**Background**

A rental firm places delivery robots in hospitals for a few months at a time. It needs a self-driving, locked cabinet with four compartments that carries medicines, samples and sterile goods between pharmacy and wards. Staff change often, beds and trolleys knock the units, and vans move them between customers.

**Goals**

- 300 robots a year, at a works cost of up to 12,000 euros each, with at most 100,000 euros of tooling.
- Payload 100 kg: 25 kg in each separately locked compartment, which takes a box 210 wide, 320 high and 400 deep (mm).
- One nurse reads the screen and opens every compartment from one place.
- 1.2 m/s, and 8 hours between charges.
- Ramps of 5 degrees and sills of 10 mm, whichever compartments are full.
- Battery and drive electronics are each exchanged within 15 minutes, without lifting the robot.
- Without power, a key opens the doors, and the robot can be pushed.

**Constraints**

- At most 900 long, 650 wide and 1,650 mm high; it turns within a 1,000 mm circle.
- Empty mass at most 140 kg, for the firm's van ramps.
- Detection of people to PL d (ISO 13849-1). It must also notice glass doors and steps down.
- A push of 150 N on the screen's top edge, or on an open door's edge, does no damage.
- The firm's docks feed 48 V batteries with 7 A through two level contacts, centred 66 and 94 mm above the floor. A bad docking can press on them with 1,500 N.
- Indoor use, wiped with disinfectant daily. On a level floor a compartment holds a spill of 0.5 l.
- The maker assembles in-house and has machining, welding and sheet-metal shops. Its suppliers cast, mould, form, extrude, print and forge, and make electronics.

The designer's answer:

**Load cases**

1. **Loaded mass.** Adding up the pieces gives 125 kg empty, which the specification carries, so I size for 225 kg loaded.
2. **Ramp.** Climbing 5 degrees while gaining 0.5 m/s² takes 225 × (9.81 × sin 5° + 0.5) + 33 N of drag = 338 N. On two wheels of 85 mm radius that is 14.4 N m each.
3. **Energy.** 115 W for 8 hours is 920 Wh.

**Four compartments in reach of one nurse**

4. **Two by two.** At a storey of 427 mm, four compartments in a column end about 2,000 mm up, over the height limit. Four in a row, at a pitch of 342 mm, take 1,370 mm of length. Two rows of two fit a body of 560 x 760 mm with its lid at 1,235 mm. All doors are on one long side, with the screen above them.
5. **Frame.** Slotted 30 x 30 aluminium profile stands on an aluminium floor deck. In steel of the same thickness, floor and top decks would gain about 18 kg, which takes 125 kg past the limit.

**Grip that follows the load**

6. **Rockers instead of springs.** To climb at a grip of 0.40, sprung drive wheels need 338 / 0.40 = 845 N on them. The empty robot weighs 1,226 N, so its castors keep 381 N and resist 381 × 0.275 = 105 N m of pitching. An empty brake stop brings 125 × 2.4 × 0.47 = 141 N m, and castors lift.
7. **Geometry.** Each side has two rockers, pivoted 170 mm before and behind the drive axle, with a castor 105 mm further out. The rear one holds the wheel; the front one's steel fork bears on a roller over the axle. With a castor's wheel under its swivel, each pivot gives 105 / 275 = 38% of its load to the tyre. The trail of 30 mm makes that 75 / 245 = 31% in front and 135 / 305 = 44% behind. With the wheels' own weight I estimate 38 to 42% in all, whichever compartments are full. The ramp needs a grip of 338 / (0.38 × 2,207) = 0.40.
8. **Swing.** Four degrees move the wheel 170 × sin 4° = 12 mm, enough for the sill. The pivots are 16 mm shoulder screws in composite bushes.

**Driving and stopping**

9. **Drive wheel.** It needs 14.4 N m. The bought hub motor with its 5:1 gearbox gives 14.5 rated and 29 peak. It is wound for 1.2 / 0.0825 = 14.55 rad/s, to cover 2.5 mm of wear; at 14.14 rad/s, which is enough for new tyres, worn ones would make 1.17 m/s. Two 6004 bearings carry about 460 N. At the carrier's edge, 30 mm from the wheel's middle, the flattened 20 mm axle sees 460 × 30 / 620 = 22 MPa.
10. **Longer fields, not stronger brakes.** With only the front compartments full, the 12 N m brakes stop the robot at (282 + 26) / 175 = 1.76 m/s². I estimate that a castor lifts at 1.9, so stronger brakes would pitch it. Down the ramp, with 10% worn brakes, (254 + 33 − 192) / 225 = 0.42 m/s² remains. New tyres make 14.55 × 0.085 = 1.24 m/s, and the robot gains 0.05 m/s before the brakes bite, so it stops in 0.17 × 1.24 + 1.29² / (2 × 0.42) = 2.2 m. The scanner's field is therefore 2.3 m long at full speed.
11. **Sensors.** Two PL d scanners look out of the slot between base and cabinet, 207 mm up. Ultrasonic heads find glass, and cameras under hoods look down for steps.
12. **Bumpers.** Each half of the skirt slides in 10 mm against a switch edge. They guard docking at 0.05 m/s only, where the robot stops in 7 mm. Contacts and hoods stand out 15 and 19 mm further than the skirt, and a person whom they meet first trips nothing: the growing base must bring the skirts out past the hoods, and the contacts need a guard that trips.

**A base that a technician can empty**

13. **Two trays.** Battery and power board slide out at the rear, driver and contactor at the front. Each tray's inner end lies under two keepers, and two screws hold its nose. Fixing the units to the bottom plate would save the trays, but the deck above would block them.
14. **Charging contacts.** They are screwed to an insulating block on the front tray's end bracket and pass free through the skirt. The dock's push goes into the chassis, not into the bumper. All on the upper contact, it bends the bracket's 4.76 mm sheet at its foot's screws with 1,500 × 50 / 457 = 164 MPa. Sheet of 3.42 mm would see 1,500 × 51 / 236 = 324 MPa and stay bent, for its steel yields at 235.

**Compartments that stay clean and shut**

15. **Stainless tubs.** Each is welded from 304 sheet of 0.76 and 0.91 mm, with a rim of 1.21 mm. A moulded liner would need a deep tool for 1,200 pieces a year. A rim makes the floor a tray 5.6 mm deep: 254 × 465 × 5.6 mm = 0.66 l.
16. **Locks.** Solenoid latches rated at 1,500 N stay locked without power. One key draws four cables that open them. For pushing, a 2 Ah reserve battery opens both brakes, which draw 1 A, while a button is held.
17. **Doors.** Each turns on two 8 mm shoulder screws and comes off alone. At 110 degrees two pins stop it: 150 × 363 / 27 / 2 = 1.0 kN on each.

**Skins within the tooling budget**

18. **Vacuum-formed ABS.** An injection mould for an end shell almost a metre high would use up most of the tooling money. Forming tools are cheap enough for every large skin. Only hood and screen housing, which need bosses and thin walls, are moulded.
19. **Screen.** An extruded foot carries the VESA 75 display. At the root of its blade, 150 × 208 / 458 = 68 MPa.

**Cables**

20. Every lead that leaves a tray does so through a keyed socket at the nose; only the depth camera has its own plug. Leads from base to cabinet cross the scanner slot in one duct and rise between the compartments. No lead goes to a skirt or a door.

**Making, at 300 a year**

- Plates, brackets, tubs: laser-cut and bent, so no press tools; threads are tapped in jigs.
- Wheel carriers, rocker blocks and pivot posts: sawn aluminium bar, drilled in jigs; of these only the carrier is milled.
- Frame, rails, hinge blocks, screen foot: sawn from extrusions, so each has one section.
- Cabinet and lid posts: turned.
- Large skins: vacuum formed and routed, with draft and round edges; most are painted.
- Gaskets: die-cut foam.
- Bought: hub motors, castors, batteries, driver, converters, safety controller, sensors, latches, display, connectors, fasteners.

**Assembly**

1. Pivot posts and keepers go on the bottom plate, then both pairs of rockers, with motors and castors.
2. The base deck with scanners, the base cover, the duct and the belly plate close the base.
3. Floor deck, frame, safety controller and top bay follow.
4. Tubs go in from the back, then face frame with latches, sill and doors.
5. End shells and side panel drop over pins and are screwed at the top; the header follows.
6. The lid is bolted from inside the upper compartments.
7. Trays slide in and are plugged up; the skirts go on last.

For service, a skirt comes off with four screws, then the plugs, two tray screws and the tray. With the front skirt off, the motor's cable freed from its plug and the robot jacked up, a drive wheel comes out downward after four screws.

**Check against the brief**

- Size: met, 798 x 568 x 1,455 mm over hoods, band and screen. Turning circle: met, 877 mm. Both are to be checked again when the base has grown.
- Box: met; the opening is 244 x 360 and the depth 465 mm.
- Spill: met, 0.66 l on a level floor.
- One place for screen and doors: met; all face one side, the pulls 500 and 915 mm up and the screen's middle 1,360 mm.
- Speed: to be tested, loaded and on a low battery. Worn tyres make 14.55 rad/s × 82.5 mm = 1.20 m/s, with nothing to spare; if the motor slows, it needs a faster winding, and the scanners longer fields.
- Payload and ramp: torque suffices; grip to be tested. With the larger battery and two more scanners, at 230 kg, gaining speed takes 14.6 N m of 29 peak. Steady climbing takes (230 × 9.81 × sin 5° + 33) × 0.085 / 2 = 9.8 N m, of 14.5 rated. The tubs' floors are to be tested under 25 kg.
- Sill: to be tested. From rest I estimate 24 N m and a grip of 0.63, which a wet floor may not give; if it slips, the castors need larger wheels.
- Eight hours: missed as the battery ages; the 115 W are to be tested. 960 Wh / 115 W = 8.3 h when new; after 5% loss of capacity it falls short. The battery must hold (115 + 12) × 8 / 0.8 / 48 = 26.5 Ah, for 80% capacity and two more scanners, at about 4 kg more; if the test finds more than 115 W, it must hold more.
- Empty mass: to be tested on scales. The larger battery and two more scanners take the estimate to 125 + 4 + 1 = 130 kg, and the base's growth comes on top.
- PL d: missed below the scan plane; in it, scanners are rated for it; the whole chain is to be tested.
- Glass doors and steps down: to be tested. The hood cameras aim at the floor 0.4 m ahead, but a loaded stop on the level takes 0.17 × 1.24 + 1.24² / (2 × 1.28) = 0.8 m: their view must reach past that, or they must be tilted up.
- Screen and door pushes: to be tested, above all the lid frame at its posts, where its stress must first be worked out.
- Dock: contact heights met. Under the 1,500 N push the end bracket holds, with 1,500 × 50 / 457 = 164 MPa of 235; its screws are to be tested. Those of the contacts in their block will give way as drawn: they press 4 × 750 / (3.5 × 11.2) = 77 MPa on the mouths of their holes, and ABS yields at about 40. The block needs a step behind each contact.
- Exchange in 15 minutes, key opening, pushing without power, knocks from beds, van transport, and paint and bare plastics under disinfectant: to be tested, above all the acrylic camera windows, which alcohol can craze. The doors' open-cell gaskets soak it up and need a closed skin.
- Volume: the processes suit 300 a year. Works and tooling cost: not costed; both must be, against 12,000 and 100,000 euros, before release. Formed skins, laser-cut sheet and sawn profile serve them.

Weak spots: a push of about 150 N on the lid lifts a castor, less is enough at the screen's top edge, and the braking margin with only the front compartments full is 8%. Rocker pivots and castors must move outward in proportion, so that the tyres keep their share; how far has to be worked out for pushes from every side, and the base grows, within 900 x 650 mm and the 1,000 mm circle. The scan plane passes over feet and low objects; the cameras see those but are not in the safety circuit. It can miss a person lying down too, so each end needs a second PL d scanner, looking out low through the skirt. A low plane also meets the slope of a ramp, so the robot must slow to a shorter field at its foot. Neither these scanners nor the larger battery fit the base as drawn: plugs, castors and end brackets fill its ends, and a battery a third taller runs into the leads under the deck. The growing base must make room for both, and a layout has to show that it can. The model that follows has none of these changes yet, nor the larger battery. All of them hold up its release. Their mass calls for longer fields.

design.py (build123d, millimetres) builds the pieces and their assembly, and ends with product, the parts list, where each made piece names the folder of its shop programs. Its other words: bodies: what moves as one, the first standing still; joins: how the copies of a body hold; joints: a tree, each at 0 in the pose drawn; after: joints that move first; holds_by: the pair that keeps a setting, or hand, or load; stops: copies that meet at the end of a range; loops: pins that close a linkage; couples: gears, screws, belts and cables; rolls: how it runs on the floor; cables: drawn only; order: each copy with the way it comes from, and how far; show: about six seconds of the product at work; along: threaded on before the wire is fixed; bends: pressed aside as the other moves; carries: the load of its use; yearly: how many are made in a year; spec: the ratings, loads, sizes and flows of such a product; drives: what moves each axis; tools: tool points with their payload; unit: two parts of one bought reducer or screw. Part 1 of 5:

FILE: design.py
"""Hospital delivery robot: a locked cabinet of four compartments on a differential-drive base. The doors face +x; it travels along y."""

import functools
import math

from build123d import *


# Sheet gauges
T08, T09, T12, T15, T23, T34, T48, T64, T95, T127 = 0.76, 0.91, 1.21, 1.52, 2.28, 3.42, 4.76, 6.35, 9.53, 12.7
CLEAR = {3: 3.4, 4: 4.5, 6: 6.6, 8: 9}  # clearance holes, ISO 273
BOND, PIN_PRESS, CLINCH_HOLE = 0.1, 0.02, 5.4  # glue line; interference of a dowel pin; hole for an M4 clinch nut
BUSH_PLAY, LEAD_IN = 0.05, 0.5  # of a pressed-in bush on its pin; chamfer at a bore's mouth

# Body in plan
WIDTH, LENGTH, CORNER = 560, 760, 100
HALF_W, HALF_L = WIDTH / 2, LENGTH / 2
TANGENT_X, TANGENT_Y = HALF_W - CORNER, HALF_L - CORNER

# Base skin
SKIRT_Z, BASE_TOP, SKIRT_WALL, SKIRT_DRAFT, SKIRT_EDGE = 30, 193, 3, 3, 6
STROKE = 10  # each half of the skirt is a bumper, and slides in this far
SKIRT_GAP = STROKE + 1
BASE_ROOF = [(TANGENT_Y, BASE_TOP), (355, 160), (385, 98)]  # level top, slope, facet
BASE_CREASE = 12
SKIRT_OPENING = (523, 740, 90)
SKIRT_BRACKET_Y, SKIRT_SCREW_PITCH, SKIRT_SCREW_Z, SKIRT_PLAY = 165, 120, 100, 0.5  # a drive wheel passes between two brackets
SKIRT_SCREW = (7, 4, 5, 7, 11, 2.7, 3)  # shoulder and its length, thread and its length, head and its height, key
SKIRT_SLOT = (SKIRT_SCREW[0] + STROKE + 0.5, SKIRT_SCREW[0] + 0.6)
COVER_SINK, END_COVER_SINK, COVER_WALL, COVER_PLAN = SKIRT_WALL + 1, SKIRT_WALL + BOND, 2.8, (531, 743, 94)
COVER_SEAM = 190  # the cover's sloping ends slide with the skirts
COVER_SCREWS = (220, 200)
DIMPLE_D = 16
WINDOW, WINDOW_DOWN, WINDOW_T = (85, 24), 26, 3  # the window's middle lies this far down the facet
CONTACT_Z, CONTACT_PITCH, CONTACT_SLOT = 80, 28, (84, 11)
CONTACT_W, CONTACT_TIP, CONTACT_OUT, CONTACT_L = 60, 52, 15, 55
SWITCH_SLOT = (64, 30)  # room for finger and thumb on the main switch

# Cabinet skin
SKIN, SKIN_EDGE = 3.5, 7
BELLY_Z, CHIN_Z = 220, 254  # underside at the sides and at the ends
SIDE_SEAM, PANEL_GAP, PANEL_RETURN, PANEL_EDGE, PANEL_DRAFT = 286, 1.5, 12, 8, 3
SEAM_X, DOOR_X = 179, 182.5  # the two lips of the upright seam
SILL_TOP, HEADER_Z = 289, 1123.5
SKIN_TOP_END, SKIN_TOP_CORNER, SKIN_TOP_SIDE = 1171, 1199, 1212  # under the band
TRIM_R = 5  # inside corners that the router leaves
SONAR_X, SONAR_PITCH, SONAR_Z, SONAR_D, SONAR_HOLE = 75.5, 37, 310, 20, 20.5
HOOD_W, HOOD_TOP, HOOD_NOSE, HOOD_Z, HOOD_OUT, HOOD_LIP, HOOD_WALL, HOOD_DRAFT = 100, 1143, 1101, 1094, 19, 1.5, 2, 2
HOOD_SCREW_X, HOOD_SCREW_Z, HOOD_OPENING = 42, 1113, (70, 30)
FLOOR_CAMERA = (66, 12, 22)
VENT, VENT_PITCH, VENT_COUNT, VENT_Z = (70, 7), 85, 4, (320, 334, 348, 1179, 1192)
BUTTON_X, BUTTON_Z, BUTTON_D, BUTTON_HOLE, BUTTON_DEEP, BUTTON_TRAVEL, BUTTON_PANEL = 60, 1040, 19, 19.2, 37, 2.5, 2  # reset and brake release, in the rear shell
KEY_Z, KEY_BARREL, KEY_HOLE, KEY_PLUG, KEY_HOUSING, KEY_TURN = 1185, (19, 16, 20), (19.4, 16.3), 12, (26, 26, 36), 90  # emergency key, over the doors

# Lid and band
LID_TOP, LID_WALL, LID_INSET, LID_CREASE_Y, LID_SLOPE, LID_CREASE = 1235, 4.8, 9, 272, 24, 16
BAND_Z, BAND_SIDE_Z, BAND_WALL, BAND_PROUD, BAND_DRAFT, BAND_EDGE, BAND_LAP = 1160, 1201, 2.7, 6, 3, 7, 19
DISH_AT, DISH_D, DISH_FLOOR_D, DISH_DEEP = (72, -228), 68, 54, 42
GRILLE_AT, GRILLE_D, GRILLE_SCREW_Y, SOUND_D = (-183, 0), 46, 18.5, 26
MICROPHONE_AT, MICROPHONE_D = (164, -355), 9

# Screen, in its own frame: x along its width, y up its face, z = 0 at the parting
SCREEN_AT, SCREEN_LEAN = (165, -97), 14
SCREEN_W, SCREEN_H, SCREEN_BACK, SCREEN_FRONT, SCREEN_R, SCREEN_WALL, SCREEN_DRAFT = 290, 226, 25, 7, 8, 2.5, 2
VIEW, VIEW_Y, DISPLAY = (261, 164), 128, (272, 176, 14)  # 12.1 inch, 16:10
VESA = 75  # VESA 75, M4
CHIN_SCREW, CHIN_SEAT = (120, 22), -8
FOOT_W, FOOT_H, FOOT_BLADE, FOOT_BASE, FOOT_SCREW_X, FOOT_PITCH = 110, 170, 5, 10, 153.5, 80
SCREEN_CABLE, SPACER = (153.5, 72, 14), (16, 6.4, 8)

# Chassis
PLATE_TOP, PLATE_SPINE, PLATE_CROSS, PLATE_WINDOW = 35, 210, (536, 380), (210, 230)
POST_D, POST_L, POST_THREAD = 25, 140, 20
DECK_Z = PLATE_TOP + POST_L
DECK_TOP = DECK_Z + T64
DECK, DECK_WINDOW, DECK_WINDOW_X = (532, 556), (120, 280), 30
PLATE_BAY, DECK_BAY = (150, 270), (204, 120)  # inner edge and length of the notches for a drive wheel
CABINET_POST_L, POST_SHOULDER, POST_NECK, CLIP_GROOVE = 77.5, 39, 20, (19, 1.3)  # groove: DIN 471 20 x 1.2
BELLY_T = 3
CLIP_Z = POST_SHOULDER + BELLY_T + 0.1
DUCT_AT, DUCT_D, DUCT_WALL, CABLE_HOLE = (-70, 0), 50, 2, 35

# Drive units
WHEEL_D, WHEEL_W, TRACK, AXLE_D, AXLE_FLATS, AXLE_L = 170, 50, 470, 20, 16, 75
AXLE_Z = WHEEL_D / 2
HUB_RATIO = 5
CAP, CAP_SCREWS, CAP_THREAD, AXLE_CHANNEL = (40, 52), (20, 34), 13, AXLE_D + 0.2
CAP_SEAT = 0.3 - AXLE_FLATS / 2  # the cap stays 0.3 clear of the carrier, and so squeezes the axle
BUSH_16, BUSH_8 = (16, 18, 17, 24), (8, 10, 5.5, 15)  # bore, outside, length, flange

# Castors
CASTOR_X, CASTOR_Y, CASTOR_H, CASTOR_D, CASTOR_W, CASTOR_TRAIL = 190, 275, 125, 100, 25, 30
CASTOR_PLATE, CASTOR_HOLES, CASTOR_T, CASTOR_HUB, CASTOR_RACE, CASTOR_RACE_H = (77, 67), (61.5, 51.5), 2.5, 32, 50, 9

# Rockers, two a side: the rear one carries the drive wheel and a castor; the front one carries a castor, and its fork bears on a roller over the axle
ROCKER_X, ROCKER_Y, ROCKER_Z, ROCK = 185, 170, 55, 4  # the pivot, and the swing each way
CARRIER_W, CARRIER_Y, CARRIER_Z, CARRIER_STEP, ROCKER_BLOCK_L = 40, (-28, ROCKER_Y + 20), (40, CASTOR_H), 145, 80
ROLLER, ROLLER_SIDE, ROLLER_STUD, ROLLER_Z, ROLLER_PLAY = (19, 11), (15, 0.6), (8, 20), 113, 0.6  # stud track roller KR 19
ROLLER_SHANK = 10  # the stud is plain, 8 h7, for this length under its collar, and sits in a reamed H7 seat
FORK_GAP, FORK_SCREW_Y, FORK_SCREW_Z, FORK_EDGE = 2, -128, (55, 95), 13
FORK_NECK, FORK_TIP, FORK_Z, FORK_SLIDE = -28, 16, (96, 138), 12
PIVOT_SCREW = (16, 60, 12, 18, 24, 10, 8)  # ISO 7379
PIVOT_POST, PIVOT_POST_SCREWS, PIVOT_POST_THREAD, PIVOT_GAP = (16, 40), 26, 14, CARRIER_W + 2.2
ARM_Y, ARM_SCREW_Y, ARM_THREAD, ARM_PAD, ARM_FLARE = 58, (122, 150, 178), 16, (84, 74), (200, 238)
ARM_TOP = CASTOR_H + T127
BUFFER, BUFFER_STUD = (25, 30), 12

# Electrics of the base, on two trays that slide out at the ends
TRAY_TOP, TRAY_W, TRAY_SCREWS = PLATE_TOP + T64, 204, (170, 644)
BATTERY_TRAY, ELECTRONICS_TRAY = (280, -144, 170), (240, -147, -186)  # width, inner end and shoulder of the wide part
KEEPER = (7, 7, 5, 7, 11, 2.7, 3)  # a tray slides freely under its head
KEEPER_X, KEEPER_IN, KEEPER_SLOT = (129, 109), 16, KEEPER[0] + 0.6
BATTERY, BATTERY_Y, STRAP_Y, STRAP_W, STRAP_SINK, STRAP_SCREW_X = (240, 290, 92), 6, 80, 30, 2, 131
BAY_Y = 200
DRIVER, DRIVER_SCREWS, DRIVER_STRIP_Y, DRIVER_MOTOR, DRIVER_SOCKET = (130, 97, 33), (140, 70), -25, (42, 21), 6
POWER_BOARD, POWER_BOARD_AT, BOARD_T, BOARD_RISE, BOARD_EDGE, STANDOFF_STUD = (150, 90), (0, 240), 1.6, 10, 5, 6
POWER_PLUGS = {"battery": (12, -6), "switch": (0, 11), "drive": (55, 0), "24 V": (-62, 18), "12 V": (-62, -12), "charge": (-20, -30), "control": (30, -34)}
CONTACTOR_AT, CONTACTOR_D, CONTACTOR_H, CONTACTOR_EARS = (0, -276), 40, 58, 54
RESISTOR_AT, RESISTOR_CASE, RESISTOR_EARS = (64, -263), (27, 14, 14), 38
LIDAR_Y, LIDAR_Z, LIDAR, LIDAR_HEAD, LIDAR_SCREWS = 235, 141, (80, 80, 42), (72, 53), 60  # it scans 66 above its foot
LIDAR_HAT, LIDAR_HAT_SCREWS, LIDAR_HOLE = (96, 76, 20), (120, 50), LIDAR_HEAD[0] + 4
SOCKET_AT, SOCKET_Z, SOCKET_HOLE = (80, 288), (118, 150), 20.3  # M23 panel sockets with an M20 x 1.5 back
SOCKET_BACK, SOCKET_FLANGE, SOCKET_BARREL, SOCKET_NUT = (20, 12), (26, 3), (23, 18), (24, 3)
PLUG_RING, PLUG_GRIP, PLUG_D, PLUG_ELBOW, PLUG_TAIL = (26, 16), 8, 22, 38, 45
PLUG_BRACKET_W, PLUG_BRACKET_FOOT, PLUG_BRACKET_SCREWS = 32, 22, (13, 18)
END_Y, END_W, END_FOOT, END_FOOT_SCREWS, END_SCREW_X = 335, 130, 37, (104, 312), 36
CAMERA, CAMERA_SINK, CAMERA_SCREWS = (90, 25, 25), 42, 45
BLOCK, BLOCK_PILOT = (90, 25, CONTACT_PITCH - T48), (2.8, 14)
CONTACT_SCREW_X, CONTACT_LUG_X, CONTACT_SCREW_Y = (-20, 8), 22, 13
BUMPER, BUMPER_Z, BUMPER_PRELOAD = (200, 24, 14), TRAY_TOP + 8, 0.3
BUMPER_RAIL, BUMPER_RAIL_SCREW, BUMPER_RAIL_PITCH = (15, 15, 2), 8.5, 110
SKIRT_BRACKET_W, SKIRT_BRACKET_R, SKIRT_WING = 30, 7.5, 22
SKIRT_BRACKET_SCREWS, SKIRT_FOOT_PITCH, ACCESS_HOLE = (238, 251), 16, 8  # x of the foot's screws and of the top one

# Cabinet frame
FLOOR_Z = DECK_TOP + CABINET_POST_L
FLOOR_TOP = FLOOR_Z + T64
PROFILE, SLOT, SLOT_LIP, SLOT_ROOM, CORE, CORE_BORE = 30, 8.2, 2.2, 16.5, 12, 6.8  # 30 x 30 profile, slot 8
FRAME_X, FRAME_Y, STOREY, CROSS_Y, BOLT_Y, LID_BOLT_X, END_THREAD = 220, 316, 427, 171, 245, 120, 24
LEVELS = [FLOOR_TOP + PROFILE / 2 + k * STOREY for k in range(3)]
TOP_Z = LEVELS[2] + PROFILE / 2
TOP = TOP_Z + T48
CABINET_DECK = (532, 744, 80)
SINK_D, SINK_DEEP = 14, (PROFILE - CORE) / 2
UPRIGHT_L, LONG_RAIL_L, CROSS_RAIL_L = 2 * STOREY + PROFILE, 2 * FRAME_Y - PROFILE, 2 * FRAME_X - PROFILE
RAIL, RAIL_L, RAIL_SCREW, RAIL_PITCH = (30, 15, 2), 340, 19.5, 260
SKIN_PIN, SKIN_PIN_OUT = (4, 8), 3.2
SIDE_RAIL_L, SIDE_PIN, SIDE_PIN_OUT, STILE_L, STILE_Y = 540, (6, 18), 12, 405, 275
CLEAT, CLEAT_L, CLEAT_SCREW, CLEAT_PLAY = (30, 30, 4), 66, 19, 1
RAIL_WASHER = (17, 6.4, 3)  # DIN 7349; it bridges a rail's slot
FACE_X = FRAME_X + PROFILE / 2
SEAL_T, SEAL_GAP = 5, 3.5  # closed-cell foam between a bin's rim and the face frame, squeezed by 30%
BEARER, BEARER_L = (20, 12, 1.5), 440
BIN = (2 * FACE_X - SEAL_GAP - T12, 256, STOREY - PROFILE - 2 * BEARER[1])
BIN_TOP_HOLE, BIN_RIM_OUT = 20, 1
TAB_SCREW_Y, TAB_SPLIT, TAB_GAP, TAB_PAST, TAB_HOLE = (76, 30), 56, 4, 10, 7.5  # the lower and the upper screws; tabs of two storeys pass each other on the middle rail
OPENING, OPENING_R, OPENING_Y, FACE_SCREW_PITCH = (244, 360), 12, CROSS_Y, (150, 307)
RELAY, RELAY_MODULE, RELAY_AT, RELAY_BACK, RELAY_HOOK = (67.5, 101, 120), 22.5, (-100, 380), 2, 0.6
DIN_RAIL, DIN_RAIL_L, DIN_RAIL_SCREWS = (35, 27, 7.5, 1), 70, 44  # EN 60715 TH 35-7.5
RELAY_FOOT, RELAY_FOOT_SCREW, RELAY_BRACKET_R = 36, 24, 7.5
GASKET_W, GASKET_T, GASKET_GAP = 6, 8, 6  # soft open-cell foam, squeezed by 25% at 3 kPa: 12 N at the latch
GASKET_INSIDE = (OPENING[0] + 2, OPENING[1] + 2, OPENING_R + 1)
GASKET = (GASKET_INSIDE[0] + 2 * GASKET_W, GASKET_INSIDE[1] + 2 * GASKET_W, GASKET_INSIDE[2] + GASKET_W)
CHANNEL = (32, 30, STOREY - PROFILE - 2)

# Doors, drawn as the one at -y; z = 0 is the middle of a storey
DOOR_H, DOOR_GAP, DOOR_ROW_GAP, DOOR_PULL_ANGLE, DOOR_SWING = 412.5, 4, 3, 12, 110
STOREYS = [z + STOREY / 2 for z in LEVELS[:2]]
PIVOT, HINGE_NOSE, HINGE_FACE, HINGE_THREAD = (204, -365), 6.5, -354, 13
HINGE_SCREW = (8, 10, 6, 11, 13, 5.5, 4)  # ISO 7379
RIB_Z = (STOREY - PROFILE) / 2 - 1.6 - T64  # the door has 1.2 of end play between its blocks
PAN_X, PAN_Y, PAN_FLANGE, PAN_SCREW_X, PAN_SCREW_Y = FACE_X + T15 + GASKET_GAP, (-312, -14), 26, 256, (-280, -163, -46)
TAIL, TAIL_FLANK, STOP_PIN, STOP_PIN_DEEP, STOP_REACH = 31, 4, (8, 18), 10.3, 27
PULL, PULL_Y = (30, 90, 16), -50
LATCH, LATCH_SCREW_X, LATCH_SCREW_PITCH = (58, 16, 73), -16, 60
LATCH_Y = (CHANNEL[0] + LATCH[1]) / 2
CLAW_AT, CLAW, CLAW_HUB, CLAW_PIN, CLAW_SWING = (-20, -10), (5, 3, 15), 14, 5, 75
STRIKE_BASE, STRIKE_LOOP, STRIKE_BAR, STRIKE_SCREW_PITCH, STRIKE_SET = (44, 16, 2), (3, 14), 3.5, 30, 1
STRIKE_SLOT, STRIKE_SLOT_Y, BACKING = (21, 9), LATCH_Y + 1.5, (44, 14)

# Top bay
COMPUTER, COMPUTER_AT, COMPUTER_SCREWS = (150, 120, 48), (0, 108), (162, 80)
CONVERTER, CONVERTER_AT, EAR_PITCH = (74, 74, 32), ((-175, -185), (-175, -85)), 86  # 24 V, 12 V
ROUTER, ROUTER_AT = (90, 60, 24), (-75, 250)
LOCK_BOARD, LOCK_BOARD_AT = (130, 90), (-20, -110)
LOCK_PLUGS = {"24 V": (-45, 36), "bus": (-20, 36), "fan": (20, 36), "reader": (42, 36), **{f"latch {k + 1}": (56, 22.5 - 15 * k) for k in range(4)}, **{f"sonar {k + 1}": (x, -37) for k, x in enumerate((-42, -20, 20, 42))}}
FAN_AT, FAN, FAN_T, FAN_BORE, FAN_SCREWS = (90, 0), 60, 15, 57, 50
SPEAKER, SPEAKER_CUT, SPEAKER_SCREWS = 40, 37, 33
READER, READER_AT = (60, 80, 10), (220, 100)
RESERVE, RESERVE_AT, RESERVE_EARS = (70, 110, 40), (-195, 135), 122
LID_FRAME_TOP, LID_RAIL, LID_SCREEN_PAD, LID_GRILLE_PAD = LID_TOP - LID_WALL - BOND, (26, 530), (60, 190), (46, 64)
LID_POST_D, LID_POST_L, LID_POST_THREAD, COUNTERSINK = 16, LID_FRAME_TOP - T64 - TOP, 18, 13.4  # ISO 10642 M6
FOOT_HOLES, FOOT_Z = [(FOOT_SCREW_X, SCREEN_AT[1] + s * FOOT_PITCH / 2) for s in (-1, 1)], LID_FRAME_TOP + SPACER[2]
GROMMETS = [(-135, 0), (145, 0), (0, -322), (0, 322)]
STOP_HOLE, STOP_HEAD, STOP_RISE, STOP_TRAVEL, STOP_DEEP, STOP_PANEL = 22.3, 40, 39, 5, 47, 2

UP, DOWN = (0, 0, 1), (0, 0, -1)
STANDING, HANGING = (Align.CENTER, Align.CENTER, Align.MIN), (Align.CENTER, Align.CENTER, Align.MAX)
SIDES = (-1, 1)


def tan(degrees):
    return math.tan(math.radians(degrees))


def grid(dx, dy, at=(0, 0)):
    """The corners of a rectangle; a pitch of 0 gives two points."""
    return sorted({(at[0] + i * dx / 2, at[1] + j * dy / 2) for i in SIDES for j in SIDES})


def facing(point, way):
    """A place at point whose z looks along way."""
    return Plane(origin=point, z_dir=way).location


def level(points, z, way=UP):
    return [facing((x, y, z), way) for x, y in points]


def holes(points, d):
    """Round holes in the sketch that is open."""
    with Locations(*points):
        Circle(d / 2, mode=Mode.SUBTRACT)


def drill(places, d, depth, point=False):
    """Holes in the part that is open, down the z of each place; point leaves the cone of a 118 degree drill."""
    with Locations(*places):
        Cylinder(d / 2, depth, align=HANGING, mode=Mode.SUBTRACT)
        if point:
            with Locations((0, 0, -depth)):
                Cone(0, d / 2, 0.3 * d, align=HANGING, mode=Mode.SUBTRACT)


def tapped(places, size, depth):
    """Blind threads, at their major diameter, with the core hole three pitches deeper."""
    drill(places, size, depth)
    drill(places, size - PITCH[size], depth + 3 * PITCH[size], point=True)


def near(shapes, *points):
    return [shapes.sort_by_distance(Vector(*p))[0] for p in points]


def beside(points, distance):
    """The polyline that runs this far to the left of points."""
    ways = [(Vector(*b) - Vector(*a)).normalized() for a, b in zip(points, points[1:])]
    lefts = [Vector(-w.Y, w.X) for w in ways]
    moved = [Vector(*p) + (a + b) * (distance / (1 + a.dot(b))) for p, a, b in zip(points, lefts[:1] + lefts, lefts + lefts[-1:])]
    return [(p.X, p.Y) for p in moved]


def bent(points, t, radius=None):
    """Section of bent sheet: points are one face, the metal lies to their left, and the inside radius is one thickness if not given."""
    other, radius = beside(points, t), radius or t
    with BuildSketch() as section:
        Polygon(*points, *other[::-1], align=None)
        for a, b, c, d in zip(points, points[1:], points[2:], other[1:]):
            left = (b[0] - a[0]) * (c[1] - b[1]) > (b[1] - a[1]) * (c[0] - b[0])
            fillet(near(section.vertices(), d if left else b), radius)
            fillet(near(section.vertices(), b if left else d), radius + t)
    return section.sketch


def hat(width, height, flange, t):
    """Section of a hat bracket that lies on its crown, with its flanges' far faces at height."""
    half = width / 2
    return bent([(-half - flange, height - t), (-half, height - t), (-half, 0), (half, 0), (half, height - t), (half + flange, height - t)], t)


def plan(inset=0):
    with BuildSketch() as outline:
        RectangleRounded(WIDTH - 2 * inset, LENGTH - 2 * inset, CORNER - inset)
    return outline.sketch


def roof(points, crease, sink=0):
    """All that lies under a roof, given by (y, z) from its ridge outward, which runs on past the body; sink lowers it along its normal."""
    (y0, z0), (y1, z1) = points[-2:]
    reach = HALF_L + 40
    half = [*points[:-1], (reach, z0 + (z1 - z0) * (reach - y0) / (y1 - y0))]
    line = beside([*half[::-1], *[(-y, z) for y, z in half]], sink)
    low = line[0][1] - 100
    with BuildPart() as under:
        with BuildSketch(Plane.YZ) as section:
            Polygon(*line, (line[-1][0], low), (line[0][0], low), align=None)
            fillet(near(section.vertices(), *line[1:-1]), crease - sink)
        extrude(amount=HALF_W + 40, both=True)
    return under.part


def capped(inset, z, draft, top, edge):
    """A drafted body of the robot's plan that rises from z to the roof top, with its rim rounded."""
    with BuildPart() as body:
        extrude(Plane.XY.offset(z) * plan(inset), amount=top.bounding_box().max.Z + 5 - z, taper=draft)
        add(top, mode=Mode.INTERSECT)
        walls = [e for f in body.faces() if abs(f.normal_at().Z) < 0.1 for e in f.edges()]
        tops = [e for f in body.faces() if f.normal_at().Z > 0.1 for e in f.edges()]
        fillet([e for e in tops if e in walls], edge)
    return body.part


# Places that several pieces share

ENDS = [Rot(0, 0, 0), Rot(0, 0, 180)]  # the -y end or the +x side, then the one opposite
FACET_ANGLE = math.degrees(math.atan2(BASE_ROOF[1][1] - BASE_ROOF[2][1], BASE_ROOF[2][0] - BASE_ROOF[1][0]))
FACET = Pos(0, -BASE_ROOF[1][0], BASE_ROOF[1][1]) * Rot(FACET_ANGLE, 0, 0) * Pos(0, -WINDOW_DOWN, 0)
LID_ROOF = [(LID_CREASE_Y, LID_TOP), (HALF_L, LID_TOP - (HALF_L - LID_CREASE_Y) * tan(LID_SLOPE))]
BAND_FOOT = [(LID_CREASE_Y, BAND_SIDE_Z), (HALF_L + BAND_PROUD, BAND_Z)]
MICROPHONE = Pos(*MICROPHONE_AT, LID_TOP - (-MICROPHONE_AT[1] - LID_CREASE_Y) * tan(LID_SLOPE)) * Rot(LID_SLOPE, 0, 0)
SCREEN = Pos(*SCREEN_AT, LID_TOP) * Rot(0, -SCREEN_LEAN, 0) * Plane.YZ.location
HOOD_ANGLE = math.degrees(math.atan2(HOOD_NOSE - HOOD_Z, HOOD_OUT))
HOOD_EYE = Rot(90 - HOOD_ANGLE, 0, 0) * Pos(0, FLOOR_CAMERA[1] / 2 + 2, 0)
CABINET_POSTS = grid(2 * FRAME_X, 2 * BOLT_Y) + grid(2 * ROCKER_X, 0)
RIGHT_LEFT, WHEEL_SIDES = (1, -1), ("right", "left")
CORNERS = [(side, end) for end in SIDES for side in RIGHT_LEFT]  # the front pair, then the rear
ROCKERS = [Pos(side * (ROCKER_X - FORK_GAP * (end < 0)), 0) * ENDS[end < 0] for side, end in CORNERS]  # y runs toward the castor
PIVOTS = [at * Pos(0, ROCKER_Y) * ENDS[side != end] for at, (side, end) in zip(ROCKERS, CORNERS)]  # x runs outward
CASTORS = [at * Pos(side * end * (CASTOR_X - ROCKER_X), CASTOR_Y, CASTOR_H) for at, (side, end) in zip(ROCKERS, CORNERS)]
DECK_LIDAR_HOLES = [p for s in SIDES for p in grid(*LIDAR_HAT_SCREWS, (0, s * LIDAR_Y))]
PIVOT_POST_X = [s * (PIVOT_GAP + PIVOT_POST[0]) / 2 for s in SIDES]
PIVOT_POST_HOLES = [p for at in PIVOTS for p in grid(2 * PIVOT_POST_X[1], PIVOT_POST_SCREWS, tuple(at.position))]
PIVOT_POST_ENDS = level(grid(0, PIVOT_POST_SCREWS), 0, DOWN) + level(grid(0, PIVOT_POST_SCREWS), POST_L)
PIVOT_POST_BORE = facing((PIVOT_POST[0] / 2, 0, ROCKER_Z - PLATE_TOP), (1, 0, 0))
CARRIER_BORE = [facing((s * CARRIER_W / 2, ROCKER_Y, ROCKER_Z - AXLE_Z), (s, 0, 0)) for s in SIDES]
ROLLER_HOLE = [facing((s * CARRIER_W / 2, 0, ROLLER_Z - AXLE_Z), (s, 0, 0)) for s in SIDES]  # both mouths, so that one piece serves left and right
FORK_HOLES = [facing((CARRIER_W / 2, -FORK_SCREW_Y, z - AXLE_Z), (1, 0, 0)) for z in FORK_SCREW_Z]
FORK_X = ROCKER_X - CARRIER_W / 2 - FORK_GAP - T95
ARM_HOLES = [(0, y) for y in ARM_SCREW_Y]
BUFFER_REACH = (DECK_Z - ROCKER_Z - (ARM_TOP + BUFFER[1] - ROCKER_Z) * math.cos(math.radians(ROCK))) / math.sin(math.radians(ROCK)) - BUFFER[0] / 2
BUFFERS = grid(0, 2 * round(BUFFER_REACH, 1), (0, ROCKER_Y))  # they meet the deck at the ends of the swing
STRAP_HOLES = grid(2 * STRAP_SCREW_X, 2 * STRAP_Y, (0, BATTERY_Y))
TRAY_HOLES = grid(*TRAY_SCREWS)
KEEPERS = grid(2 * KEEPER_X[0], 0, (0, BATTERY_TRAY[1] + KEEPER_IN)) + grid(2 * KEEPER_X[1], 0, (0, ELECTRONICS_TRAY[1] - KEEPER_IN))
SKIRT_TOP_HOLES = grid(2 * SKIRT_BRACKET_SCREWS[1], 2 * SKIRT_BRACKET_Y)
SKIRT_FOOT_HOLES = [p for at in grid(2 * SKIRT_BRACKET_SCREWS[0], 2 * SKIRT_BRACKET_Y) for p in grid(0, SKIRT_FOOT_PITCH, at)]
SKIRT_SCREW_Y = [SKIRT_BRACKET_Y + s * SKIRT_SCREW_PITCH / 2 for s in SIDES]
SKIRT_SLOTS = [(-y - (SKIRT_SLOT[0] - SKIRT_SCREW[0]) / 2, SKIRT_SCREW_Z) for y in SKIRT_SCREW_Y]  # at rest their inner ends lie on the screws
END_FOOT_HOLES = grid(END_FOOT_SCREWS[0], 2 * END_FOOT_SCREWS[1])
PLUG_BRACKET_HOLES = [p for side, end in CORNERS for p in grid(0, PLUG_BRACKET_SCREWS[1], (side * (SOCKET_AT[0] + PLUG_BRACKET_SCREWS[0]), end * SOCKET_AT[1]))]
DRIVER_HOLES = grid(*DRIVER_SCREWS, (0, -BAY_Y))
EAR_HOLES = [p for at in CONVERTER_AT for p in grid(0, EAR_PITCH, at)]
RELAY_FOOT_HOLES = grid(0, DIN_RAIL_SCREWS, (RELAY_AT[0] - RELAY_FOOT_SCREW, 0))
CONTACTOR_HOLES = grid(CONTACTOR_EARS, 0, CONTACTOR_AT) + grid(RESISTOR_EARS, 0, RESISTOR_AT)
LID_POSTS = grid(2 * LID_BOLT_X, 2 * CROSS_Y)
RAIL_PLACES = [Pos(0, SKIN + BOND - HALF_L), Pos(0, HALF_L - SKIN - BOND) * Rot(0, 0, 180), Pos(HALF_W - SKIN - BOND, 0) * Rot(0, 0, 90)]
RAIL_HOLES = [tuple((at * Pos(s * RAIL_PITCH / 2, RAIL_SCREW)).position)[:2] for at in RAIL_PLACES for s in SIDES]
PIN_HOLES, SILL_HOLES = RAIL_HOLES[:4], RAIL_HOLES[4:]
SIDE_X, SIDE_PITCH = SKIN + BOND - HALF_W, 2 * CROSS_Y + sum(TAB_SCREW_Y)
SIDE_HOLES = grid(0, SIDE_PITCH, (SIDE_X + RAIL_SCREW, 0))
CLEAT_X, CLEAT_TOP = -FACE_X - T09, LEVELS[1] - CLEAT_SCREW + CLEAT[2]
TAB_HOLES = [(s * y, up * STOREY / 2) for y, up in zip(TAB_SCREW_Y, SIDES) for s in SIDES]
FACE_HOLES = [(y, k * FACE_SCREW_PITCH[1]) for y in (-FRAME_Y, FRAME_Y) for k in (-1, 0, 1)] + [(n * FACE_SCREW_PITCH[0], k * STOREY) for n in (-1, 0, 1) for k in (-1, 0, 1)]
DOORS = [Pos(0, 0, z) * Rot(turn, 0, 0) for z in STOREYS for turn in (0, 180)]
STOP_PIN_AT = Vector(*PIVOT) + Vector(-STOP_REACH, TAIL_FLANK + STOP_PIN[0] / 2).rotate(Axis.Z, -DOOR_SWING)
STOP_PIN_HOLES = [facing((STOP_PIN_AT.X, STOP_PIN_AT.Y, s * PROFILE / 2), (0, 0, s)) for s in SIDES]
HINGE_BOLT = facing((FRAME_X, HINGE_FACE, 0), (0, -1, 0))
HINGE_HOLES = [facing((*PIVOT, s * PROFILE / 2), (0, 0, s)) for s in SIDES]
CHANNEL_HOLES = [facing((s * CHANNEL[0] / 2, y * LATCH_SCREW_PITCH / 2, LATCH_SCREW_X), (s, 0, 0)) for s in SIDES for y in SIDES]
BUTTON_HOLES = grid(2 * BUTTON_X, 0, (0, BUTTON_Z))
KEY = Pos(HALF_W, 0, KEY_Z) * Plane.YZ.location
END_COVER_EDGE = COVER_SEAM + SKIRT_GAP
END_COVER_NOTCHES = [(pitch, 2 * (y + STROKE - END_COVER_EDGE), d) for pitch, y, d in ((2 * FRAME_X, BOLT_Y, POST_D + 2), (0, LIDAR_Y, LIDAR_HOLE))]
COVER_HOLES = [(POST_D + 2, CABINET_POSTS[4:]), (DUCT_D + 0.6, [DUCT_AT])]
SONAR_HOLES = [(x + s * SONAR_PITCH / 2, SONAR_Z) for x in (-SONAR_X, SONAR_X) for s in SIDES]
HOOD_HOLES = grid(2 * HOOD_SCREW_X, 0, (0, HOOD_SCREW_Z))
HEADER_NOTCH = [(y, SKIN_TOP_SIDE + over * (SKIN_TOP_SIDE - SKIN_TOP_END) / CORNER) for y, over in ((20 - TANGENT_Y, 20), (-HALF_L - 20, 20), (-HALF_L - 20, -CORNER - 20))]
LID_SCREW_HOLES = grid(0, 2 * GRILLE_SCREW_Y, GRILLE_AT)
SCREEN_HOLE = (SCREEN_CABLE[0], SCREEN_AT[1] + SCREEN_CABLE[1])
SCREEN_FOOT_HOLES = [(SCREEN.inverse() * facing((*at, LID_TOP), DOWN), d) for at, d in (*[(hole, SPACER[0] + 0.5) for hole in FOOT_HOLES], (SCREEN_HOLE, SCREEN_CABLE[2]))]
LID_OPENINGS = [(SPACER[0] + 0.5, FOOT_HOLES), (SCREEN_CABLE[2] + 5, [SCREEN_HOLE]), (SOUND_D, [GRILLE_AT])]
CHIN_SCREWS = grid(2 * CHIN_SCREW[0], 0, (0, CHIN_SCREW[1]))
PITCH = {3: 0.5, 4: 0.7, 5: 0.8, 6: 1, 8: 1.25, 12: 1.75}


def board_holes(size, at=(0, 0)):
    return [p for dx in (size[0] - 2 * BOARD_EDGE, 0) for p in grid(dx, size[1] - 2 * BOARD_EDGE, at)]


def skirt_screw(side, y, z, sink=0):
    """A place on the skirt's drafted side, or sink inside it."""
    return Pos(side * (HALF_W - (z - SKIRT_Z) * tan(SKIRT_DRAFT)), y, z) * Rot(0, side * (90 - SKIRT_DRAFT), 0) * Pos(0, 0, -sink)


def skirt_nose(z):
    """How far the skirt's inner face lies from the middle, at an end and at rest."""
    return HALF_L - SKIRT_WALL - (z - SKIRT_Z) * tan(SKIRT_DRAFT)


TRAY_NOSE = round(skirt_nose(BUMPER_Z) + BUMPER_PRELOAD - BUMPER[1], 1)
BUMPER_RAIL_HOLES = grid(BUMPER_RAIL_PITCH, 2 * (TRAY_NOSE - BUMPER_RAIL_SCREW))


# Chassis

def wheel_bays(inner, length):
    """A notch in each side of the sketch that is open."""
    with Locations(*grid(WIDTH, 0)):
        Rectangle(WIDTH - 2 * inner, length, mode=Mode.SUBTRACT)


def make_bottom_plate():
    """Its two noses end the skirts' stroke. Its bays lay the axle caps open, so that a drive wheel comes out downward after four screws."""
    with BuildPart() as plate:
        with BuildSketch() as flat:
            Rectangle(PLATE_SPINE, 2 * (skirt_nose(PLATE_TOP) - STROKE))
            Rectangle(*PLATE_CROSS)
            wheel_bays(*PLATE_BAY)
            fillet(flat.vertices(), 10)
            RectangleRounded(*PLATE_WINDOW, 20, mode=Mode.SUBTRACT)  # lightening; the battery's tray shuts it
            holes(PIVOT_POST_HOLES, CLEAR[6])
            holes(SKIRT_FOOT_HOLES, CLEAR[4])
            holes(SKIRT_TOP_HOLES, ACCESS_HOLE)
            holes(TRAY_HOLES, 6)
            holes(KEEPERS, KEEPER[2])
        extrude(amount=T48)
    return plate.part


def tray(out, size, keepers, threads):
    """A tray that slides out along y toward out. Its slotted inner end goes under two keepers, and two screws hold its nose; threads are (size, points)."""
    (width, inner, shoulder), mine = size, lambda points: [p for p in points if p[1] * out > 0]
    right = [(width / 2, inner), (width / 2, shoulder), (TRAY_W / 2, shoulder), (TRAY_W / 2, out * TRAY_NOSE)]
    with BuildPart() as plate:
        with BuildSketch() as flat:
            Polygon(*(right + [(-x, y) for x, y in right[::-1]])[::out], align=None)
            fillet(flat.vertices(), 3)
            with Locations(*[(x, inner) for x, _ in keepers]):
                SlotCenterToCenter(2 * KEEPER_IN, KEEPER_SLOT, rotation=90, mode=Mode.SUBTRACT)
                RegularPolygon(KEEPER_SLOT - 1, 4, mode=Mode.SUBTRACT)  # lead-in
            holes(mine(TRAY_HOLES), CLEAR[6])
            holes(mine(END_FOOT_HOLES + BUMPER_RAIL_HOLES + PLUG_BRACKET_HOLES), 4)
            for d, points in threads:
                holes(points, d)
        extrude(amount=T64)
    return plate.part


def make_battery_tray():
    return tray(1, BATTERY_TRAY, KEEPERS[:2], [(4, STRAP_HOLES), (3, board_holes(POWER_BOARD, POWER_BOARD_AT))])


def make_electronics_tray():
    return tray(-1, ELECTRONICS_TRAY, KEEPERS[2:], [(4, DRIVER_HOLES + CONTACTOR_HOLES)])


def make_base_deck():
    with BuildPart() as deck:
        with BuildSketch() as flat:
            Rectangle(*DECK)
            wheel_bays(*DECK_BAY)
            with Locations(*grid(0, 2 * LIDAR_Y)):
                Rectangle(LIDAR[0] + 10, LIDAR[1] + 10, mode=Mode.SUBTRACT)
            fillet(flat.vertices(), 5)
            with Locations((DECK_WINDOW_X, 0)):
                RectangleRounded(*DECK_WINDOW, 20, mode=Mode.SUBTRACT)  # lightening
            holes(CABINET_POSTS, CLEAR[8])
            holes(PIVOT_POST_HOLES, CLEAR[6])
            holes(SKIRT_TOP_HOLES + DECK_LIDAR_HOLES + grid(*COVER_SCREWS), 4)
            holes([DUCT_AT], CABLE_HOLE)
        extrude(amount=T64)
    return deck.part


def post(d, length, size, thread, neck=None, groove=False):
    """A turned post, tapped at both ends; neck is (diameter, where it starts); the groove takes a circlip above the belly plate."""
    with BuildPart() as part:
        Cylinder(d / 2, neck[1] if neck else length, align=STANDING)
        if neck:
            Cylinder(neck[0] / 2, length, align=STANDING)
        chamfer(part.edges().group_by(Axis.Z)[0] + part.edges().group_by(Axis.Z)[-1], 0.5)
        if groove:
            with BuildSketch(Plane.XY.offset(CLIP_Z)):
                Circle(d / 2)
                Circle(CLIP_GROOVE[0] / 2, mode=Mode.SUBTRACT)
            extrude(amount=CLIP_GROOVE[1], mode=Mode.SUBTRACT)
        tapped([facing((0, 0, 0), DOWN), Pos(0, 0, length)], size, thread)
    return part.part


def make_cabinet_post():
    return post(POST_D, CABINET_POST_L, 8, POST_THREAD, (POST_NECK, POST_SHOULDER), groove=True)


def make_lid_post():
    return post(LID_POST_D, LID_POST_L, 6, LID_POST_THREAD)


def make_lidar_bracket():
    height = DECK_Z - LIDAR_Z + T23
    with BuildPart() as bracket:
        extrude(Plane.XZ * hat(LIDAR_HAT[0], height, LIDAR_HAT[2], T23), amount=LIDAR_HAT[1] / 2, both=True)
        drill(level(grid(LIDAR_SCREWS, LIDAR_SCREWS), T23), CLEAR[4], T23)
        drill(level(grid(*LIDAR_HAT_SCREWS), height), CLEAR[4], T23)
    return bracket.part


def make_skirt_bracket():
    """A channel between bottom plate and deck, in the robot's x, at the +x side; z = 0 is the bottom plate. The skirt slides on two screws in its wings; a driver reaches the top screw through the foot."""
    web = Pos(0, 0, -PLATE_TOP) * skirt_screw(1, 0, SKIRT_SCREW_Z, SKIRT_WALL + SKIRT_PLAY)
    low, high = (web.position.X - (z - web.position.Z) * tan(SKIRT_DRAFT) for z in (0, POST_L))
    inner, outer = SKIRT_BRACKET_SCREWS
    with BuildPart() as bracket:
        extrude(Plane.XZ * bent([(inner - 8, 0), (low, 0), (high, POST_L), (outer - 12, POST_L)], T48, SKIRT_BRACKET_R), amount=SKIRT_BRACKET_W / 2, both=True)
        with BuildSketch(Plane(web)):
            RectangleRounded(SKIRT_WING, SKIRT_SCREW_PITCH + SKIRT_WING, 5)
            holes(grid(0, SKIRT_SCREW_PITCH), SKIRT_SCREW[2])
        extrude(amount=-T48)
        drill(level(grid(0, SKIRT_FOOT_PITCH, (inner, 0)), T48), 4, T48)
        drill(level([(outer, 0)], T48), ACCESS_HOLE, T48)
        drill(level([(outer, 0)], POST_L), CLEAR[4], T48)
    return bracket.part


def make_end_bracket():
    """Carries a depth camera; the rear one holds the main switch, and the front one the charging block. Drawn at the -y end. The dock's 1,500 N on the upper contact bend it with 164 MPa."""
    seat = FACET * Pos(0, 0, -CAMERA_SINK)
    tip = (seat * Pos(0, 16, 0)).position
    knee = tip.Z - (tip.Y + END_Y) * tan(FACET_ANGLE)
    with BuildPart() as bracket:
        extrude(Plane.YZ * bent([(tip.Y, tip.Z), (-END_Y, knee), (-END_Y, TRAY_TOP), (END_FOOT - END_Y, TRAY_TOP)], T48), amount=END_W / 2, both=True)
        drill(level(END_FOOT_HOLES[::2], TRAY_TOP + T48), CLEAR[4], T48)
        drill([facing((s * END_SCREW_X, -END_Y, CONTACT_Z), (0, -1, 0)) for s in SIDES], CLEAR[4], T48)
        drill([facing((0, -END_Y, CONTACT_Z), (0, -1, 0))], STOP_HOLE, T48)
        drill([seat * Pos(s * CAMERA_SCREWS / 2, 0, 1) for s in SIDES], CLEAR[3], T48 + 2)
    return bracket.part


def make_plug_bracket():
    """Stands at a corner of a tray's nose, with the sockets' seat at x = 0. A push of 60 N on the upper plug bends it with 105 MPa."""
    top = SOCKET_Z[1] + PLUG_BRACKET_W / 2 - TRAY_TOP
    with BuildPart() as bracket:
        extrude(Plane.XZ * bent([(-T34, top), (-T34, 0), (PLUG_BRACKET_FOOT, 0)], T34), amount=PLUG_BRACKET_W / 2, both=True)
        drill([facing((0, 0, z - TRAY_TOP), (1, 0, 0)) for z in SOCKET_Z], SOCKET_HOLE, T34)
        drill(level(grid(0, PLUG_BRACKET_SCREWS[1], (PLUG_BRACKET_SCREWS[0], 0)), T34), CLEAR[4], T34)
    return bracket.part


def angle(size, length, points=(), d=CLEAR[4]):
    """A length of angle along x that stands with its back at y = 0, with holes at points in its level leg."""
    wide, high, t = size
    with BuildPart() as rail:
        with BuildSketch(Plane.YZ):
            Polygon((0, 0), (wide, 0), (wide, t), (t, t), (t, high), (0, high), align=None)
        extrude(amount=length / 2, both=True)
        if points:
            drill(level(points, t), d, t)
    return rail.part


def make_bumper_rail():
    return angle(BUMPER_RAIL, BUMPER[0], grid(BUMPER_RAIL_PITCH, 0, (0, BUMPER_RAIL_SCREW)))


def make_battery_strap():
    half, height = BATTERY[0] / 2 + 0.3, BATTERY[2] - STRAP_SINK
    foot = STRAP_SCREW_X + 8
    with BuildPart() as strap:
        extrude(Plane.XZ * bent([(-foot, 0), (-half, 0), (-half, height), (half, height), (half, 0), (foot, 0)], T15), amount=STRAP_W / 2, both=True)
        drill(level(grid(2 * STRAP_SCREW_X, 0), T15), CLEAR[4], T15)
    return strap.part


BLOCK_HOLES = [turn * Pos(x, -CONTACT_SCREW_Y, BLOCK[2] / 2) for turn in (Rot(0, 0, 0), Rot(0, 180, 0)) for x in CONTACT_SCREW_X] + [facing((s * END_SCREW_X, 0, 0), (0, 1, 0)) for s in SIDES]


def make_charging_block():
    """The insulator between the two contacts. Its back, y = 0, is screwed to the front end bracket, so the dock's push goes into the chassis and passes the bumper by."""
    with BuildPart() as block:
        Box(*BLOCK, align=(Align.CENTER, Align.MAX, Align.CENTER))
        drill(BLOCK_HOLES, *BLOCK_PILOT, point=True)
    return block.part


def make_charging_contact():
    tip = END_Y - HALF_L - CONTACT_OUT
    with BuildPart() as contact:
        with BuildSketch() as flat:
            right = [(CONTACT_TIP / 2, tip), (CONTACT_W / 2, tip + CONTACT_OUT), (CONTACT_W / 2, tip + CONTACT_L)]
            Polygon(*right, *[(-x, y) for x, y in right[::-1]], align=None)
            fillet(flat.vertices().group_by(Axis.Y)[0], 5)
            holes([(x, -CONTACT_SCREW_Y) for x in CONTACT_SCREW_X], 3.8)
            holes([(CONTACT_LUG_X, -CONTACT_SCREW_Y)], 4)
        extrude(amount=T48)
    return contact.part


def make_cable_duct():
    with BuildPart() as duct:
        with BuildSketch():
            Circle(DUCT_D / 2)
            Circle(DUCT_D / 2 - DUCT_WALL, mode=Mode.SUBTRACT)
        extrude(amount=CABINET_POST_L)
    return duct.part


def board(size):
    with BuildPart() as laminate:
        with BuildSketch():
            Rectangle(*size)
            holes(board_holes(size), 3.2)
        extrude(amount=BOARD_T)
    return laminate.part


def make_power_board():
    return board(POWER_BOARD)


def make_lock_board():
    return board(LOCK_BOARD)


# Rockers

def lead_in(places, d):
    """Chamfers at the mouths of a bore, in the part that is open."""
    with Locations(*places):
        Cone(d / 2, d / 2 + LEAD_IN, LEAD_IN, align=HANGING, mode=Mode.SUBTRACT)


def make_wheel_carrier():
    """The hub axle runs along x through its origin; its upper flat lies on the channel's ceiling. The roller's hole is a reamed seat at each mouth, and is tapped between them."""
    (front, rear), (low, high) = CARRIER_Y, (z - AXLE_Z for z in CARRIER_Z)
    with BuildPart() as carrier:
        with BuildSketch(Plane.YZ):
            Polygon((front, CAP_SEAT), (CARRIER_STEP, CAP_SEAT), (CARRIER_STEP, low), (rear, low), (rear, high), (front, high), align=None)
            Rectangle(AXLE_CHANNEL, AXLE_FLATS, mode=Mode.SUBTRACT)
        extrude(amount=CARRIER_W / 2, both=True)
        drill(CARRIER_BORE[:1], BUSH_16[1], CARRIER_W)
        lead_in(CARRIER_BORE, BUSH_16[1])
        drill(ROLLER_HOLE[:1], ROLLER_STUD[0], CARRIER_W)
        lead_in(ROLLER_HOLE, ROLLER_STUD[0])
        tapped(level(grid(*CAP_SCREWS), CAP_SEAT, DOWN), 6, CAP_THREAD)
        tapped(level(ARM_HOLES, high), 8, ARM_THREAD)
    return carrier.part


def make_rocker_block():
    """The hub of a front rocker, drawn where the carrier has its own."""
    low, high = (z - AXLE_Z for z in CARRIER_Z)
    with BuildPart() as block:
        with Locations((0, CARRIER_Y[1] - ROCKER_BLOCK_L / 2, low)):
            Box(CARRIER_W, ROCKER_BLOCK_L, high - low, align=STANDING)
        drill(CARRIER_BORE[:1], BUSH_16[1], CARRIER_W)
        lead_in(CARRIER_BORE, BUSH_16[1])
        drill(FORK_HOLES, 8, CARRIER_W)
        tapped(level(ARM_HOLES, high), 8, ARM_THREAD)
    return block.part


def make_rocker_fork():
    """In the robot's y and z. Its upper prong presses the roller down with 340 N at most; the lower one only keeps the two rockers together when the robot is lifted."""
    (lower, upper), (low, high), slot = FORK_SCREW_Z, FORK_Z, ROLLER[0] + ROLLER_PLAY
    heel, toe = FORK_SCREW_Y - FORK_EDGE, FORK_SCREW_Y + FORK_EDGE
    with BuildPart() as fork:
        with BuildSketch() as flat:
            Polygon((heel, lower - FORK_EDGE), (toe, lower - FORK_EDGE), (FORK_NECK, low), (FORK_TIP, low), (FORK_TIP, high), (FORK_NECK, high), (heel, upper + FORK_EDGE), align=None)
            fillet(flat.vertices(), 3)
            with Locations((FORK_TIP, ROLLER_Z)):
                SlotCenterToCenter(2 * (FORK_TIP + FORK_SLIDE), slot, mode=Mode.SUBTRACT)
            chamfer(near(flat.vertices(), *grid(0, slot, (FORK_TIP, ROLLER_Z))), 1.5)
            holes([(FORK_SCREW_Y, z) for z in FORK_SCREW_Z], CLEAR[8])
        extrude(amount=T95)
    return fork.part

def make_axle_cap():
    """Four M6 at 4 N m press it on the axle's flat with 14 kN."""
    with BuildPart() as cap:
        with BuildSketch():
            RectangleRounded(*CAP, 4)
            holes(grid(*CAP_SCREWS), CLEAR[6])
        extrude(amount=T95)
    return cap.part


def make_rocker_arm():
    """Lies on a carrier or a block and reaches to the castor; two of the four are turned over. The castor's 560 N bend it with 60 MPa."""
    (waist, hip), pad, half = ARM_FLARE, (CASTOR_X - ROCKER_X, CASTOR_Y), CARRIER_W / 2
    flank = lambda s: [(s * half, ARM_Y), (s * half, waist), (pad[0] + s * ARM_PAD[0] / 2, hip), (pad[0] + s * ARM_PAD[0] / 2, pad[1] + ARM_PAD[1] / 2)]
    with BuildPart() as arm:
        with BuildSketch() as flat:
            Polygon(*flank(1), *flank(-1)[::-1], align=None)
            fillet(flat.vertices(), 6)
            holes(ARM_HOLES, CLEAR[8])
            holes(grid(*CASTOR_HOLES, pad), 8)
            holes(BUFFERS, 6)
        extrude(amount=T127)
    return arm.part


def pivot_post(bore, chamfered):
    """Stands between bottom plate and deck; the rocker's pivot passes through it along x."""
    with BuildPart() as part:
        Box(*PIVOT_POST, POST_L, align=STANDING)
        drill([PIVOT_POST_BORE], bore, PIVOT_POST[0])
        if chamfered:
            lead_in([PIVOT_POST_BORE], bore)
        tapped(PIVOT_POST_ENDS, 6, PIVOT_POST_THREAD)
    return part.part


def make_inner_pivot_post():
    return pivot_post(PIVOT_SCREW[2], False)


def make_outer_pivot_post():
    return pivot_post(PIVOT_SCREW[0], True)


# Base skin

@functools.cache
def skirt_body(sink=0, z=SKIRT_Z):
    return capped(sink + (z - SKIRT_Z) * tan(SKIRT_DRAFT), z, SKIRT_DRAFT, roof(BASE_ROOF, BASE_CREASE, sink), SKIRT_EDGE - sink)


def skirt():
    """The half at -y, without the cut-outs in its end."""
    with BuildPart() as half:
        add(skirt_body())
        add(skirt_body(SKIRT_WALL, SKIRT_Z - 8), mode=Mode.SUBTRACT)
        with BuildSketch():
            RectangleRounded(*SKIRT_OPENING)
        extrude(amount=BASE_TOP + 1, mode=Mode.SUBTRACT)
        split(bisect_by=Plane.XZ.offset(SKIRT_GAP / 2), keep=Keep.TOP)
        with BuildSketch(Plane.YZ):
            with Locations(*SKIRT_SLOTS):
                SlotOverall(*SKIRT_SLOT)
        extrude(amount=HALF_W, both=True, mode=Mode.SUBTRACT)
    return half.part


def make_front_skirt():
    with BuildPart() as front:
        add(skirt())
        with BuildSketch(Plane.XZ.offset(HALF_L)):
            with Locations(*grid(0, CONTACT_PITCH, (0, CONTACT_Z))):
                SlotOverall(*CONTACT_SLOT)
        extrude(amount=-8, mode=Mode.SUBTRACT)
    return front.part


def make_rear_skirt():
    with BuildPart() as rear:
        add(skirt())
        with BuildSketch(Plane.XZ.offset(HALF_L)):
            with Locations((0, CONTACT_Z)):
                SlotOverall(*SWITCH_SLOT)
        extrude(amount=-8, mode=Mode.SUBTRACT)
    return rear.part


@functools.cache
def cover_body(sink):
    """All under the base cover's top (sink 0) or under its underside; four dimples reach down to the deck."""
    floor, flare = DECK_TOP + COVER_WALL - sink, sink * tan(22.5)
    with BuildPart() as body:
        add(roof(BASE_ROOF, BASE_CREASE, COVER_SINK + sink))
        with Locations(*level(grid(*COVER_SCREWS), floor)):
            Cone(DIMPLE_D / 2 + flare, DIMPLE_D / 2 + flare + 12, 12, align=STANDING, mode=Mode.SUBTRACT)
    return body.part


def make_base_cover():
    with BuildPart() as cover:
        add(cover_body(0))
        add(cover_body(COVER_WALL), mode=Mode.SUBTRACT)
        with BuildSketch(Plane.XY.offset(CONTACT_Z)):
            Rectangle(COVER_PLAN[0], 2 * COVER_SEAM)
            for d, points in COVER_HOLES:
                holes(points, d)
            holes(grid(*COVER_SCREWS), CLEAR[4])
        extrude(amount=BASE_TOP, mode=Mode.INTERSECT)
    return cover.part


def end_cover_body(sink):
    return roof(BASE_ROOF, BASE_CREASE, END_COVER_SINK + sink)


def end_cover_plan():
    """Its notches pass two posts and the lidar's head over the whole stroke."""
    with BuildSketch() as outline:
        RectangleRounded(*COVER_PLAN)
        with Locations((0, -END_COVER_EDGE)):
            Rectangle(WIDTH, LENGTH, align=(Align.CENTER, Align.MIN), mode=Mode.SUBTRACT)
        for pitch, length, d in END_COVER_NOTCHES:
            with Locations(*grid(pitch, 0, (0, -END_COVER_EDGE))):
                SlotCenterToCenter(length, d, rotation=90, mode=Mode.SUBTRACT)
    return outline.sketch


def make_end_cover():
    """The grey slope and facet at the -y end; it is bonded under the skirt's rim."""
    with BuildPart() as cover:
        add(end_cover_body(0))
        add(end_cover_body(COVER_WALL), mode=Mode.SUBTRACT)
        extrude(Plane.XY.offset(CONTACT_Z) * end_cover_plan(), amount=BASE_TOP, mode=Mode.INTERSECT)
        with BuildSketch(Plane(FACET)):
            SlotOverall(*WINDOW)
        extrude(amount=-10, mode=Mode.SUBTRACT)
    return cover.part


def make_camera_window():
    with BuildPart() as window:
        with BuildSketch():
            SlotOverall(WINDOW[0] - BOND, WINDOW[1] - BOND)
        extrude(amount=WINDOW_T)
    return window.part


def make_belly_plate():
    with BuildPart() as plate:
        with BuildSketch():
            RectangleRounded(WIDTH - 2 * PANEL_RETURN - 2, 2 * SIDE_SEAM - 2, 3)
            holes(CABINET_POSTS, POST_NECK + 0.5)
            holes([DUCT_AT], DUCT_D + 0.6)
            holes(grid(0, 2 * LIDAR_Y), LIDAR_HOLE)
        extrude(amount=BELLY_T)
    return plate.part


# Cabinet frame

def make_floor_deck():
    with BuildPart() as deck:
        with BuildSketch():
            RectangleRounded(*CABINET_DECK)
            with Locations(*grid(0, 180), *grid(0, 530)):
                RectangleRounded(300, 110, 20, mode=Mode.SUBTRACT)  # lightening
            holes(CABINET_POSTS, CLEAR[8])
            holes(SILL_HOLES + RELAY_FOOT_HOLES, 4)
            holes(PIN_HOLES, SKIN_PIN[0] - PIN_PRESS)  # end shells and side panel drop over pins
            holes(SIDE_HOLES, SIDE_PIN[0] - PIN_PRESS)
            holes([DUCT_AT], CABLE_HOLE)
        extrude(amount=T64)
    return deck.part


def make_top_deck():
    with BuildPart() as deck:
        with BuildSketch():
            RectangleRounded(*CABINET_DECK)
            holes(CABINET_POSTS[:4], CLEAR[8])
            holes(LID_POSTS, CLEAR[6])
            holes(RAIL_HOLES + grid(*COMPUTER_SCREWS, COMPUTER_AT) + grid(ROUTER[0] + 12, 0, ROUTER_AT), 4)
            holes(grid(FAN_SCREWS, FAN_SCREWS, FAN_AT) + grid(0, RESERVE_EARS, RESERVE_AT) + EAR_HOLES, 4)
            holes(SIDE_HOLES, 6)
            holes(board_holes(LOCK_BOARD, LOCK_BOARD_AT) + grid(SPEAKER_SCREWS, SPEAKER_SCREWS, GRILLE_AT), 3)
            holes(GROMMETS, CABLE_HOLE)
            holes([FAN_AT], FAN_BORE)
            holes([GRILLE_AT], SPEAKER_CUT)
            holes([DISH_AT], DISH_D)  # the stop button's contacts reach through
        extrude(amount=T48)
    return deck.part


@functools.cache
def profile_section():
    half, lip = PROFILE / 2, PROFILE / 2 - SLOT_LIP
    flank = [(SLOT / 2, half), (SLOT / 2, lip), (SLOT_ROOM / 2, lip), (SLOT_ROOM / 2, SLOT_ROOM / 2 + 2), (CORE / 2 - 2, CORE / 2)]
    with BuildSketch() as section:
        RectangleRounded(PROFILE, PROFILE, 2)
        with PolarLocations(0, 4):
            Polygon(*[(-x, y) for x, y in flank], *flank[::-1], align=None, mode=Mode.SUBTRACT)
        Circle(CORE_BORE / 2, mode=Mode.SUBTRACT)
    return section.sketch


def bar_ends(length):
    return [facing((s * length / 2, 0, 0), (s, 0, 0)) for s in SIDES]
